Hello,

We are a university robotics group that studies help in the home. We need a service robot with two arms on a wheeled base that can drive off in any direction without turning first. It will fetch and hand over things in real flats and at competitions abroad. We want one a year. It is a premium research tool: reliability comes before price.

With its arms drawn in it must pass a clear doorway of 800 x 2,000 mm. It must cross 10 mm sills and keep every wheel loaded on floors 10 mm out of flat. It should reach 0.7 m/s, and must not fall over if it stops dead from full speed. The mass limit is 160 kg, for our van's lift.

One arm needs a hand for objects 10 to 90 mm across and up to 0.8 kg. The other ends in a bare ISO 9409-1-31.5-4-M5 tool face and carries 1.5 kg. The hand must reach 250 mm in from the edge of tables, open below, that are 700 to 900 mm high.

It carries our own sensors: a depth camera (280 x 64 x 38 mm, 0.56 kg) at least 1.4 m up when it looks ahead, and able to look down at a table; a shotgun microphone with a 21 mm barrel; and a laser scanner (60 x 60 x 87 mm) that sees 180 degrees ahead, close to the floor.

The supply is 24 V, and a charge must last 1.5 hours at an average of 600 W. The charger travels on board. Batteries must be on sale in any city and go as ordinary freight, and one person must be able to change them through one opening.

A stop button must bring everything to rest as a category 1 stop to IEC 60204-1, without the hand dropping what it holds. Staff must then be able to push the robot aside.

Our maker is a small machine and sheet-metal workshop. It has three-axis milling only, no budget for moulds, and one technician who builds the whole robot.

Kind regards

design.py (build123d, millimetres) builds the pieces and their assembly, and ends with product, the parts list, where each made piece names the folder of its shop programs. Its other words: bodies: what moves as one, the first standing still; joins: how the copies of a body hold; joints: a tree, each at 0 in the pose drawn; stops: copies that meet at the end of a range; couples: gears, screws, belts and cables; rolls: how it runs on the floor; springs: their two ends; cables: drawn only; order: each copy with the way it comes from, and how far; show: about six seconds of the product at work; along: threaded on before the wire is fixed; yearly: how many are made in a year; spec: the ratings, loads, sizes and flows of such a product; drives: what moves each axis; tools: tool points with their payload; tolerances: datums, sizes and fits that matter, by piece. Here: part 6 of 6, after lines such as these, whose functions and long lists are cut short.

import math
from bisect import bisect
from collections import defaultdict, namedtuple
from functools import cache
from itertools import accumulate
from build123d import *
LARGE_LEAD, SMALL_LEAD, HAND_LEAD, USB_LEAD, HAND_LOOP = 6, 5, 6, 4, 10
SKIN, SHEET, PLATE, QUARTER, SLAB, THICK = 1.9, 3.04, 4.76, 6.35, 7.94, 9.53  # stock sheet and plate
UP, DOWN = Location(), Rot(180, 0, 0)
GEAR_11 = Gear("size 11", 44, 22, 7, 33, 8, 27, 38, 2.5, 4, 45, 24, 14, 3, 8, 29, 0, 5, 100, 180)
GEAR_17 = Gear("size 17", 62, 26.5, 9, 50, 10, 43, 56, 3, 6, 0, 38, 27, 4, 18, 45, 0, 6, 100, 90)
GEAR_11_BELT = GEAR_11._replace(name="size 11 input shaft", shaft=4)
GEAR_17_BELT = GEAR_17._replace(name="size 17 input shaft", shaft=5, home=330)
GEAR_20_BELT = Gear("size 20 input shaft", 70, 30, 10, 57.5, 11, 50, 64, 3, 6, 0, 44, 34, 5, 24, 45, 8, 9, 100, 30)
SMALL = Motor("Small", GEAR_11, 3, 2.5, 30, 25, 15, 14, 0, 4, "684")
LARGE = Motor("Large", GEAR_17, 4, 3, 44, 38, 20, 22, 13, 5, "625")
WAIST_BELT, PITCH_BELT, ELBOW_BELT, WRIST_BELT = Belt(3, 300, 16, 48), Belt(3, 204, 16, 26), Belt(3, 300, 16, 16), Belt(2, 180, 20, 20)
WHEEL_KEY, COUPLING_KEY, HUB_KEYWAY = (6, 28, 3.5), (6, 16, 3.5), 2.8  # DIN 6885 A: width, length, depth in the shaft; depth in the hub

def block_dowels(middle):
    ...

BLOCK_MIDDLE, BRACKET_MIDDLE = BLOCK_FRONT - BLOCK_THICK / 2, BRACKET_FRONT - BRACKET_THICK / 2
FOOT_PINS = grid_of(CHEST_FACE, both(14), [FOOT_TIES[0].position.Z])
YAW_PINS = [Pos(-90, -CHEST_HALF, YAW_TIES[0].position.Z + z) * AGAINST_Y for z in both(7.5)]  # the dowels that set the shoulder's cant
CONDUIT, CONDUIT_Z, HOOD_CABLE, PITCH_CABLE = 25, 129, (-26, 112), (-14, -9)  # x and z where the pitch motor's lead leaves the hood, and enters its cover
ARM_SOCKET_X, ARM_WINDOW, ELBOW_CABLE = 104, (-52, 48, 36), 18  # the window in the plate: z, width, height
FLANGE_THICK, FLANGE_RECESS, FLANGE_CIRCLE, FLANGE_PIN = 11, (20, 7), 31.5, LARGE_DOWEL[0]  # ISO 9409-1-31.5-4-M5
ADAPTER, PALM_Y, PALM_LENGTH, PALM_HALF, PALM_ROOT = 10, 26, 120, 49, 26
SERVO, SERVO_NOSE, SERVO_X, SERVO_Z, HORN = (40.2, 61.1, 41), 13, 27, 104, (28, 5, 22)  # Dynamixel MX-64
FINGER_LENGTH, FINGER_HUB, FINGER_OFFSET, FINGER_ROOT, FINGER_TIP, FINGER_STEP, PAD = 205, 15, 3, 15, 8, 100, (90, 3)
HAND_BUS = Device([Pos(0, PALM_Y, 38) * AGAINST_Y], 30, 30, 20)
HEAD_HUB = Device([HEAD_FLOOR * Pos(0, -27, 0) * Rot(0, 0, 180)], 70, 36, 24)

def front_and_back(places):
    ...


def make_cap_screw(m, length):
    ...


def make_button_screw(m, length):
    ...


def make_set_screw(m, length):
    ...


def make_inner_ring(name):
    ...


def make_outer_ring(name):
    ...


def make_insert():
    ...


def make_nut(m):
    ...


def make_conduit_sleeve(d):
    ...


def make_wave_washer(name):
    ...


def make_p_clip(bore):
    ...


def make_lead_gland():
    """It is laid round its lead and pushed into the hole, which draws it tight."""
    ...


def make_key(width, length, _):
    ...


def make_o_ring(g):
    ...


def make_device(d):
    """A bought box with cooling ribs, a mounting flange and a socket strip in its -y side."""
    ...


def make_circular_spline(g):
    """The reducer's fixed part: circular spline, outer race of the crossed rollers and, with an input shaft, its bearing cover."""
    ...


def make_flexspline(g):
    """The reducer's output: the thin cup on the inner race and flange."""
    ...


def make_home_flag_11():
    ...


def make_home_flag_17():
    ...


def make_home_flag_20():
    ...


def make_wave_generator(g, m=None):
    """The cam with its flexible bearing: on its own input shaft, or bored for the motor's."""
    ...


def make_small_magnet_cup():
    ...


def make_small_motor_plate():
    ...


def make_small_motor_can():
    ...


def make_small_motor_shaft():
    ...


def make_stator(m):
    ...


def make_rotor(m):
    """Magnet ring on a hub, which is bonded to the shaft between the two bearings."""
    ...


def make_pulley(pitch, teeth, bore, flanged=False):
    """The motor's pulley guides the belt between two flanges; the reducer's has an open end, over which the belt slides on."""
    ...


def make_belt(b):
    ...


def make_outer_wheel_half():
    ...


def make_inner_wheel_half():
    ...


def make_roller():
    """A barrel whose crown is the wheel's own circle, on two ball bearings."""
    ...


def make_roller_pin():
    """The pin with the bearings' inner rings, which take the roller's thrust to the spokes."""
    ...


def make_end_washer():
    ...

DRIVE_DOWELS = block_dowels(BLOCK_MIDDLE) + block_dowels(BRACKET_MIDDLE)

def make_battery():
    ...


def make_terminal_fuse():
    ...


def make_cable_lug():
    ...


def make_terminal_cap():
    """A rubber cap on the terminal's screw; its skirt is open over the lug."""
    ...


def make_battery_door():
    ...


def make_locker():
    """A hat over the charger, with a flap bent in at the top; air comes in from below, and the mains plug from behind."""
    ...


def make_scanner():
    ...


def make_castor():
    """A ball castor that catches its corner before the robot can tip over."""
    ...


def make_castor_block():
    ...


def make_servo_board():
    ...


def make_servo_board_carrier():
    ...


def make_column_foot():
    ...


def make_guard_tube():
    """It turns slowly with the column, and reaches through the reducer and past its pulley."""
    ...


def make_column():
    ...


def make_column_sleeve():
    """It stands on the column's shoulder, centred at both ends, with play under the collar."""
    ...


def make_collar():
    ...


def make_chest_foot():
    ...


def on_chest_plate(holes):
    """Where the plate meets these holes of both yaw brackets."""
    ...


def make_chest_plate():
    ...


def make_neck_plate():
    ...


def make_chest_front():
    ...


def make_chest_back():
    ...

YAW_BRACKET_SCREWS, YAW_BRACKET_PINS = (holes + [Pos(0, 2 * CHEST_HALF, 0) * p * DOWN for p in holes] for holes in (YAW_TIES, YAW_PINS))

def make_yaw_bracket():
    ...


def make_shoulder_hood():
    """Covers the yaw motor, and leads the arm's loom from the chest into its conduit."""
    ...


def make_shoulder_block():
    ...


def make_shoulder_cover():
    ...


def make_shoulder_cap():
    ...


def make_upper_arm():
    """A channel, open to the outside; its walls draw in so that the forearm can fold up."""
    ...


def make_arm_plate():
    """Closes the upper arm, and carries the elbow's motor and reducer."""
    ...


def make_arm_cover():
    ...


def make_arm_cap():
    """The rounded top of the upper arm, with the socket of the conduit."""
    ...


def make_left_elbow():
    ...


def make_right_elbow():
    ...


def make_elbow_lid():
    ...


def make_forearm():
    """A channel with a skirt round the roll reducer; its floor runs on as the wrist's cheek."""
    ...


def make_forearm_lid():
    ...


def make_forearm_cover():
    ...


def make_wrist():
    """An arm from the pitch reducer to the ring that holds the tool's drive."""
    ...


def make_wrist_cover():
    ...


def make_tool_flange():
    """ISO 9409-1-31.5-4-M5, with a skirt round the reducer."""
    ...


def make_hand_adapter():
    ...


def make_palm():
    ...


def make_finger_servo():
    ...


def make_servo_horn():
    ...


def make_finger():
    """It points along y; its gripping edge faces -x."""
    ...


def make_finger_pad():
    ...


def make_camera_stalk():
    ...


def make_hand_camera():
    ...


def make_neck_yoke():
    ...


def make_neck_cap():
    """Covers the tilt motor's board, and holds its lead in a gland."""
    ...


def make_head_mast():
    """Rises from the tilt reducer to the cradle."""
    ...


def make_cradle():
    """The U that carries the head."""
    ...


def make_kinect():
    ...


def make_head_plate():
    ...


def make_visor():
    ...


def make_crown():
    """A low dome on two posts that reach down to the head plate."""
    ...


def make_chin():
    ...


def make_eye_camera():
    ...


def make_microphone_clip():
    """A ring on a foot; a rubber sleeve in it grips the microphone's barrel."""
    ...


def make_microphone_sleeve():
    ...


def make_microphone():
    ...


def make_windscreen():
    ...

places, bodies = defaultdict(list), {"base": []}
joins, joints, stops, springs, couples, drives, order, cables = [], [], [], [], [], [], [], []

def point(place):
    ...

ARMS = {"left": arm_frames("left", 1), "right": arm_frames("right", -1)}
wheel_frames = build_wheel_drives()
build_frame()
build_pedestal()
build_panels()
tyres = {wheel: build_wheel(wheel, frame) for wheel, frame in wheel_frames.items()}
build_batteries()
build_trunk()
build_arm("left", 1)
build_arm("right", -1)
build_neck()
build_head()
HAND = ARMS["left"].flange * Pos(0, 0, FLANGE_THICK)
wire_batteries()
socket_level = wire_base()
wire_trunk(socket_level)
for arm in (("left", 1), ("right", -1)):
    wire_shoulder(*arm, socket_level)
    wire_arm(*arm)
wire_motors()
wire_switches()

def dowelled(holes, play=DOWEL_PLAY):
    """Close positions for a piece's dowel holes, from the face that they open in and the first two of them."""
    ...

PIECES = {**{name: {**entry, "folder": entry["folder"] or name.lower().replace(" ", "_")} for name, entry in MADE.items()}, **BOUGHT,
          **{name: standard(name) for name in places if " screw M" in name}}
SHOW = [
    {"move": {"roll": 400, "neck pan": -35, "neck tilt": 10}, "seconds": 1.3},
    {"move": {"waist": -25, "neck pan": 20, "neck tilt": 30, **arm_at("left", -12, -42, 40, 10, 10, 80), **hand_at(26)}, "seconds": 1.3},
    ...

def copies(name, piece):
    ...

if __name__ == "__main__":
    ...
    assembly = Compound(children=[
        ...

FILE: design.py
        *copies("Locker", make_locker()),  # Locker
        *copies("Laser scanner", make_scanner()),  # Laser scanner
        *copies("Castor", make_castor()),  # Castor
        *copies("Castor block", make_castor_block()),  # Castor block
        *copies("Inner wheel half", make_inner_wheel_half()),  # Inner wheel half
        *copies("Roller", make_roller()),  # Roller
        *copies("Roller pin", make_roller_pin()),  # Roller pin
        *copies("Outer wheel half", make_outer_wheel_half()),  # Outer wheel half
        *copies("Key 6x6x28", make_key(*WHEEL_KEY)),  # Key 6x6x28
        *copies("End washer", make_end_washer()),  # End washer
        *copies("Battery", make_battery()),  # Battery
        *copies("Terminal fuse", make_terminal_fuse()),  # Terminal fuse
        *copies("Terminal cap", make_terminal_cap()),  # Terminal cap
        *copies("Cable lug", make_cable_lug()),  # Cable lug
        *copies("Battery door", make_battery_door()),  # Battery door
        *copies("Column foot", make_column_foot()),  # Column foot
        *copies("Guard tube", make_guard_tube()),  # Guard tube
        *copies("Column", make_column()),  # Column
        *copies("Column sleeve", make_column_sleeve()),  # Column sleeve
        *copies("Collar", make_collar()),  # Collar
        *copies("Chest foot", make_chest_foot()),  # Chest foot
        *copies("Chest plate", make_chest_plate()),  # Chest plate
        *copies("Servo board carrier", make_servo_board_carrier()),  # Servo board carrier
        *copies("Servo board", make_servo_board()),  # Servo board
        *copies("P-clip 24", make_p_clip(24)),  # P-clip 24
        *copies("P-clip", make_p_clip(HAND_LOOP)),  # P-clip
        *copies("Yaw bracket", make_yaw_bracket()),  # Yaw bracket
        *copies("P-clip 17", make_p_clip(17)),  # P-clip 17
        *copies("Reducer size 17 circular spline", make_circular_spline(GEAR_17)),  # Reducer size 17 circular spline
        *copies("Reducer size 17 flexspline", make_flexspline(GEAR_17)),  # Reducer size 17 flexspline
        *copies("Reducer size 17 wave generator", make_wave_generator(GEAR_17, LARGE)),  # Reducer size 17 wave generator
        *copies("O-ring 47x1", make_o_ring(GEAR_17)),  # O-ring 47x1
        *copies("Home flag 17", make_home_flag_17()),  # Home flag 17
        *copies("Shoulder block", make_shoulder_block()),  # Shoulder block
        *copies("Reducer size 20 input shaft circular spline", make_circular_spline(GEAR_20_BELT)),  # Reducer size 20 input shaft circular spline
        *copies("Reducer size 20 input shaft flexspline", make_flexspline(GEAR_20_BELT)),  # Reducer size 20 input shaft flexspline
        *copies("Reducer size 20 input shaft wave generator", make_wave_generator(GEAR_20_BELT)),  # Reducer size 20 input shaft wave generator
        *copies("Pulley 26 bore 8", make_pulley(3, 26, 8)),  # Pulley 26 bore 8
        *copies("Belt 204 on 26", make_belt(PITCH_BELT)),  # Belt 204 on 26
        *copies("Home flag 20", make_home_flag_20()),  # Home flag 20
        *copies("Shoulder cover", make_shoulder_cover()),  # Shoulder cover
        *copies("Shoulder cap", make_shoulder_cap()),  # Shoulder cap
        *copies("Upper arm", make_upper_arm()),  # Upper arm
        *copies("Bearing 6801 outer ring", make_outer_ring("6801")),  # Bearing 6801 outer ring
        *copies("Bearing 6801 inner ring", make_inner_ring("6801")),  # Bearing 6801 inner ring
        *copies("Arm plate", make_arm_plate()),  # Arm plate
        *copies("Reducer size 17 input shaft circular spline", make_circular_spline(GEAR_17_BELT)),  # Reducer size 17 input shaft circular spline
        *copies("Reducer size 17 input shaft flexspline", make_flexspline(GEAR_17_BELT)),  # Reducer size 17 input shaft flexspline
        *copies("Reducer size 17 input shaft wave generator", make_wave_generator(GEAR_17_BELT)),  # Reducer size 17 input shaft wave generator
        *copies("Pulley 16 bore 5", make_pulley(3, 16, 5)),  # Pulley 16 bore 5
        *copies("Belt 300 on 16", make_belt(ELBOW_BELT)),  # Belt 300 on 16
        *copies("Left elbow", make_left_elbow()),  # Left elbow
        *copies("P-clip 12", make_p_clip(12)),  # P-clip 12
        *copies("Arm cover", make_arm_cover()),  # Arm cover
        *copies("Conduit sleeve 18", make_conduit_sleeve(ELBOW_CABLE)),  # Conduit sleeve 18
        *copies("Lead gland", make_lead_gland()),  # Lead gland
        *copies("Arm cap", make_arm_cap()),  # Arm cap
        *copies("Conduit sleeve 25", make_conduit_sleeve(CONDUIT)),  # Conduit sleeve 25
        *copies("Small motor can", make_small_motor_can()),  # Small motor can
        *copies("Wave washer 684", make_wave_washer("684")),  # Wave washer 684
        *copies("Small motor shaft", make_small_motor_shaft()),  # Small motor shaft
        *copies("Small rotor", make_rotor(SMALL)),  # Small rotor
        *copies("Bearing 684 outer ring", make_outer_ring("684")),  # Bearing 684 outer ring
        *copies("Bearing 684 inner ring", make_inner_ring("684")),  # Bearing 684 inner ring
        *copies("Small stator", make_stator(SMALL)),  # Small stator
        *copies("Small motor plate", make_small_motor_plate()),  # Small motor plate
        *copies("Small magnet cup", make_small_magnet_cup()),  # Small magnet cup
        *copies("Reducer size 11 circular spline", make_circular_spline(GEAR_11)),  # Reducer size 11 circular spline
        *copies("Reducer size 11 flexspline", make_flexspline(GEAR_11)),  # Reducer size 11 flexspline
        *copies("Reducer size 11 wave generator", make_wave_generator(GEAR_11, SMALL)),  # Reducer size 11 wave generator
        *copies("O-ring 31x1", make_o_ring(GEAR_11)),  # O-ring 31x1
        *copies("Home flag 11", make_home_flag_11()),  # Home flag 11
        *copies("Elbow lid", make_elbow_lid()),  # Elbow lid
        *copies("Forearm", make_forearm()),  # Forearm
        *copies("Reducer size 11 input shaft circular spline", make_circular_spline(GEAR_11_BELT)),  # Reducer size 11 input shaft circular spline
        *copies("Reducer size 11 input shaft flexspline", make_flexspline(GEAR_11_BELT)),  # Reducer size 11 input shaft flexspline
        *copies("Flanged pulley 20 bore 4", make_pulley(2, 20, 4, flanged=True)),  # Flanged pulley 20 bore 4
        *copies("Reducer size 11 input shaft wave generator", make_wave_generator(GEAR_11_BELT)),  # Reducer size 11 input shaft wave generator
        *copies("Pulley 20 bore 4", make_pulley(2, 20, 4)),  # Pulley 20 bore 4
        *copies("Belt 180 on 20", make_belt(WRIST_BELT)),  # Belt 180 on 20
        *copies("Forearm cover", make_forearm_cover()),  # Forearm cover
        *copies("Forearm lid", make_forearm_lid()),  # Forearm lid
        *copies("P-clip 5", make_p_clip(5)),  # P-clip 5
        *copies("Nut M3", make_nut(3)),  # Nut M3
        *copies("Wrist", make_wrist()),  # Wrist
        *copies("Wrist cover", make_wrist_cover()),  # Wrist cover
        *copies("Tool flange", make_tool_flange()),  # Tool flange
        *copies("Hand adapter", make_hand_adapter()),  # Hand adapter
        *copies("Palm", make_palm()),  # Palm
        *copies("Hand bus board", make_device(HAND_BUS)),  # Hand bus board
        *copies("Finger servo", make_finger_servo()),  # Finger servo
        *copies("Servo horn", make_servo_horn()),  # Servo horn
        *copies("Finger", make_finger()),  # Finger
        *copies("Finger pad", make_finger_pad()),  # Finger pad
        *copies("Camera stalk", make_camera_stalk()),  # Camera stalk
        *copies("Hand camera", make_hand_camera()),  # Hand camera
        *copies("Right elbow", make_right_elbow()),  # Right elbow
        *copies("Neck plate", make_neck_plate()),  # Neck plate
        *copies("Neck yoke", make_neck_yoke()),  # Neck yoke
        *copies("Neck cap", make_neck_cap()),  # Neck cap
        *copies("Head mast", make_head_mast()),  # Head mast
        *copies("Chest front", make_chest_front()),  # Chest front
        *copies("Chest back", make_chest_back()),  # Chest back
        *copies("Shoulder hood", make_shoulder_hood()),  # Shoulder hood
        *copies("Head plate", make_head_plate()),  # Head plate
        *copies("Cradle", make_cradle()),  # Cradle
        *copies("USB hub", make_device(HEAD_HUB)),  # USB hub
        *copies("Eye camera", make_eye_camera()),  # Eye camera
        *copies("Chin", make_chin()),  # Chin
        *copies("Kinect", make_kinect()),  # Kinect
        *copies("Visor", make_visor()),  # Visor
        *copies("Crown", make_crown()),  # Crown
        *copies("Insert M3x6", make_insert()),  # Insert M3x6
        *copies("Microphone clip", make_microphone_clip()),  # Microphone clip
        *copies("Microphone sleeve", make_microphone_sleeve()),  # Microphone sleeve
        *copies("Microphone", make_microphone()),  # Microphone
        *copies("Windscreen", make_windscreen()),  # Windscreen
        *copies("Cap screw M2x5", make_cap_screw(2, 5)),  # Cap screw M2x5
        *copies("Cap screw M2.5x6", make_cap_screw(2.5, 6)),  # Cap screw M2.5x6
        *copies("Cap screw M2.5x8", make_cap_screw(2.5, 8)),  # Cap screw M2.5x8
        *copies("Cap screw M2.5x10", make_cap_screw(2.5, 10)),  # Cap screw M2.5x10
        *copies("Cap screw M2.5x12", make_cap_screw(2.5, 12)),  # Cap screw M2.5x12
        *copies("Cap screw M2.5x16", make_cap_screw(2.5, 16)),  # Cap screw M2.5x16
        *copies("Set screw M3x3", make_set_screw(3, 3)),  # Set screw M3x3
        *copies("Button screw M3x6", make_button_screw(3, 6)),  # Button screw M3x6
        *copies("Cap screw M3x6", make_cap_screw(3, 6)),  # Cap screw M3x6
        *copies("Button screw M3x8", make_button_screw(3, 8)),  # Button screw M3x8
        *copies("Cap screw M3x8", make_cap_screw(3, 8)),  # Cap screw M3x8
        *copies("Button screw M3x10", make_button_screw(3, 10)),  # Button screw M3x10
        *copies("Cap screw M3x10", make_cap_screw(3, 10)),  # Cap screw M3x10
        *copies("Cap screw M3x12", make_cap_screw(3, 12)),  # Cap screw M3x12
        *copies("Cap screw M3x14", make_cap_screw(3, 14)),  # Cap screw M3x14
        *copies("Cap screw M3x16", make_cap_screw(3, 16)),  # Cap screw M3x16
        *copies("Cap screw M3x20", make_cap_screw(3, 20)),  # Cap screw M3x20
        *copies("Button screw M4x6", make_button_screw(4, 6)),  # Button screw M4x6
        *copies("Button screw M4x8", make_button_screw(4, 8)),  # Button screw M4x8
        *copies("Cap screw M4x8", make_cap_screw(4, 8)),  # Cap screw M4x8
        *copies("Button screw M4x10", make_button_screw(4, 10)),  # Button screw M4x10
        *copies("Button screw M4x12", make_button_screw(4, 12)),  # Button screw M4x12
        *copies("Cap screw M4x12", make_cap_screw(4, 12)),  # Cap screw M4x12
        *copies("Cap screw M4x14", make_cap_screw(4, 14)),  # Cap screw M4x14
        *copies("Cap screw M4x16", make_cap_screw(4, 16)),  # Cap screw M4x16
        *copies("Cap screw M4x20", make_cap_screw(4, 20)),  # Cap screw M4x20
        *copies("Button screw M4x30", make_button_screw(4, 30)),  # Button screw M4x30
        *copies("Set screw M5x8", make_set_screw(5, 8)),  # Set screw M5x8
        *copies("Cap screw M5x12", make_cap_screw(5, 12)),  # Cap screw M5x12
        *copies("Cap screw M5x14", make_cap_screw(5, 14)),  # Cap screw M5x14
        *copies("Cap screw M5x16", make_cap_screw(5, 16)),  # Cap screw M5x16
        *copies("Cap screw M5x20", make_cap_screw(5, 20)),  # Cap screw M5x20
        *copies("Cap screw M5x25", make_cap_screw(5, 25)),  # Cap screw M5x25
        *copies("Cap screw M5x45", make_cap_screw(5, 45)),  # Cap screw M5x45
        *copies("Cap screw M6x10", make_cap_screw(6, 10)),  # Cap screw M6x10
        *copies("Cap screw M6x12", make_cap_screw(6, 12)),  # Cap screw M6x12
        *copies("Cap screw M6x14", make_cap_screw(6, 14)),  # Cap screw M6x14
        *copies("Cap screw M6x16", make_cap_screw(6, 16)),  # Cap screw M6x16
        *copies("Cap screw M6x20", make_cap_screw(6, 20)),  # Cap screw M6x20
        *copies("Button screw M6x30", make_button_screw(6, 30)),  # Button screw M6x30
        *copies("Cap screw M6x45", make_cap_screw(6, 45)),  # Cap screw M6x45
        *copies("Cap screw M8x12", make_cap_screw(8, 12)),  # Cap screw M8x12
        *copies("Button screw M8x20", make_button_screw(8, 20)),  # Button screw M8x20
        *copies("Cap screw M8x20", make_cap_screw(8, 20)),  # Cap screw M8x20
        *copies("Cap screw M8x25", make_cap_screw(8, 25)),  # Cap screw M8x25
        *copies("Button screw M8x35", make_button_screw(8, 35)),  # Button screw M8x35
        *copies("Cap screw M8x80", make_cap_screw(8, 80)),  # Cap screw M8x80
    ])

product = {
    "name": "ER@ser 2013 dual-arm omnidirectional service robot",
    "yearly": 1,
    "pieces": PIECES,
    "bodies": bodies,
    "joins": joins,
    "joints": joints,
    "stops": stops,
    "springs": springs,
    "couples": couples,
    "drives": drives,
    "tools": [{"on": "Palm-1", "at": point(HAND * Pos(0, PALM_Y - SERVO[2] - HORN[1] - SLAB / 2, SERVO_Z + FINGER_LENGTH - PAD[0] / 2)), "payload_kg": 0.8},
              {"on": "Tool flange-2", "at": point(ARMS["right"].flange * Pos(0, 0, FLANGE_THICK)), "payload_kg": 1.5}],
    "rolls": {"along": [0, -1, 0], "wheels": [[wheel, *rollers] for wheel, rollers in tyres.items()]},
    "cables": cables,
    "tolerances": {"Drive plate": dowelled([p * DOWN for p in DRIVE_DOWELS], 0), "Bearing block": dowelled(block_dowels(BLOCK_MIDDLE)), "Motor bracket": dowelled(block_dowels(BRACKET_MIDDLE)),
                   "Chest plate": dowelled([p * DOWN for p in FOOT_PINS + on_chest_plate(YAW_PINS)]), "Chest foot": dowelled(front_and_back(FOOT_PINS), 0), "Yaw bracket": dowelled(YAW_BRACKET_PINS, 0)},
    "order": order,
    "show": SHOW,
    "spec": {"size": [None, None, 1750], "grams": 160000, "volts": 24, "watts": 600, "run_hours": 1.5,
             "mates": [["Tool flange-2", f"PCD {FLANGE_CIRCLE}"]],
             "loads": [{"on": "Palm-1", "newtons": 8, "way": [0, 0, -1]}, {"on": "Tool flange-2", "newtons": 15, "way": [0, 0, -1]}]},
}
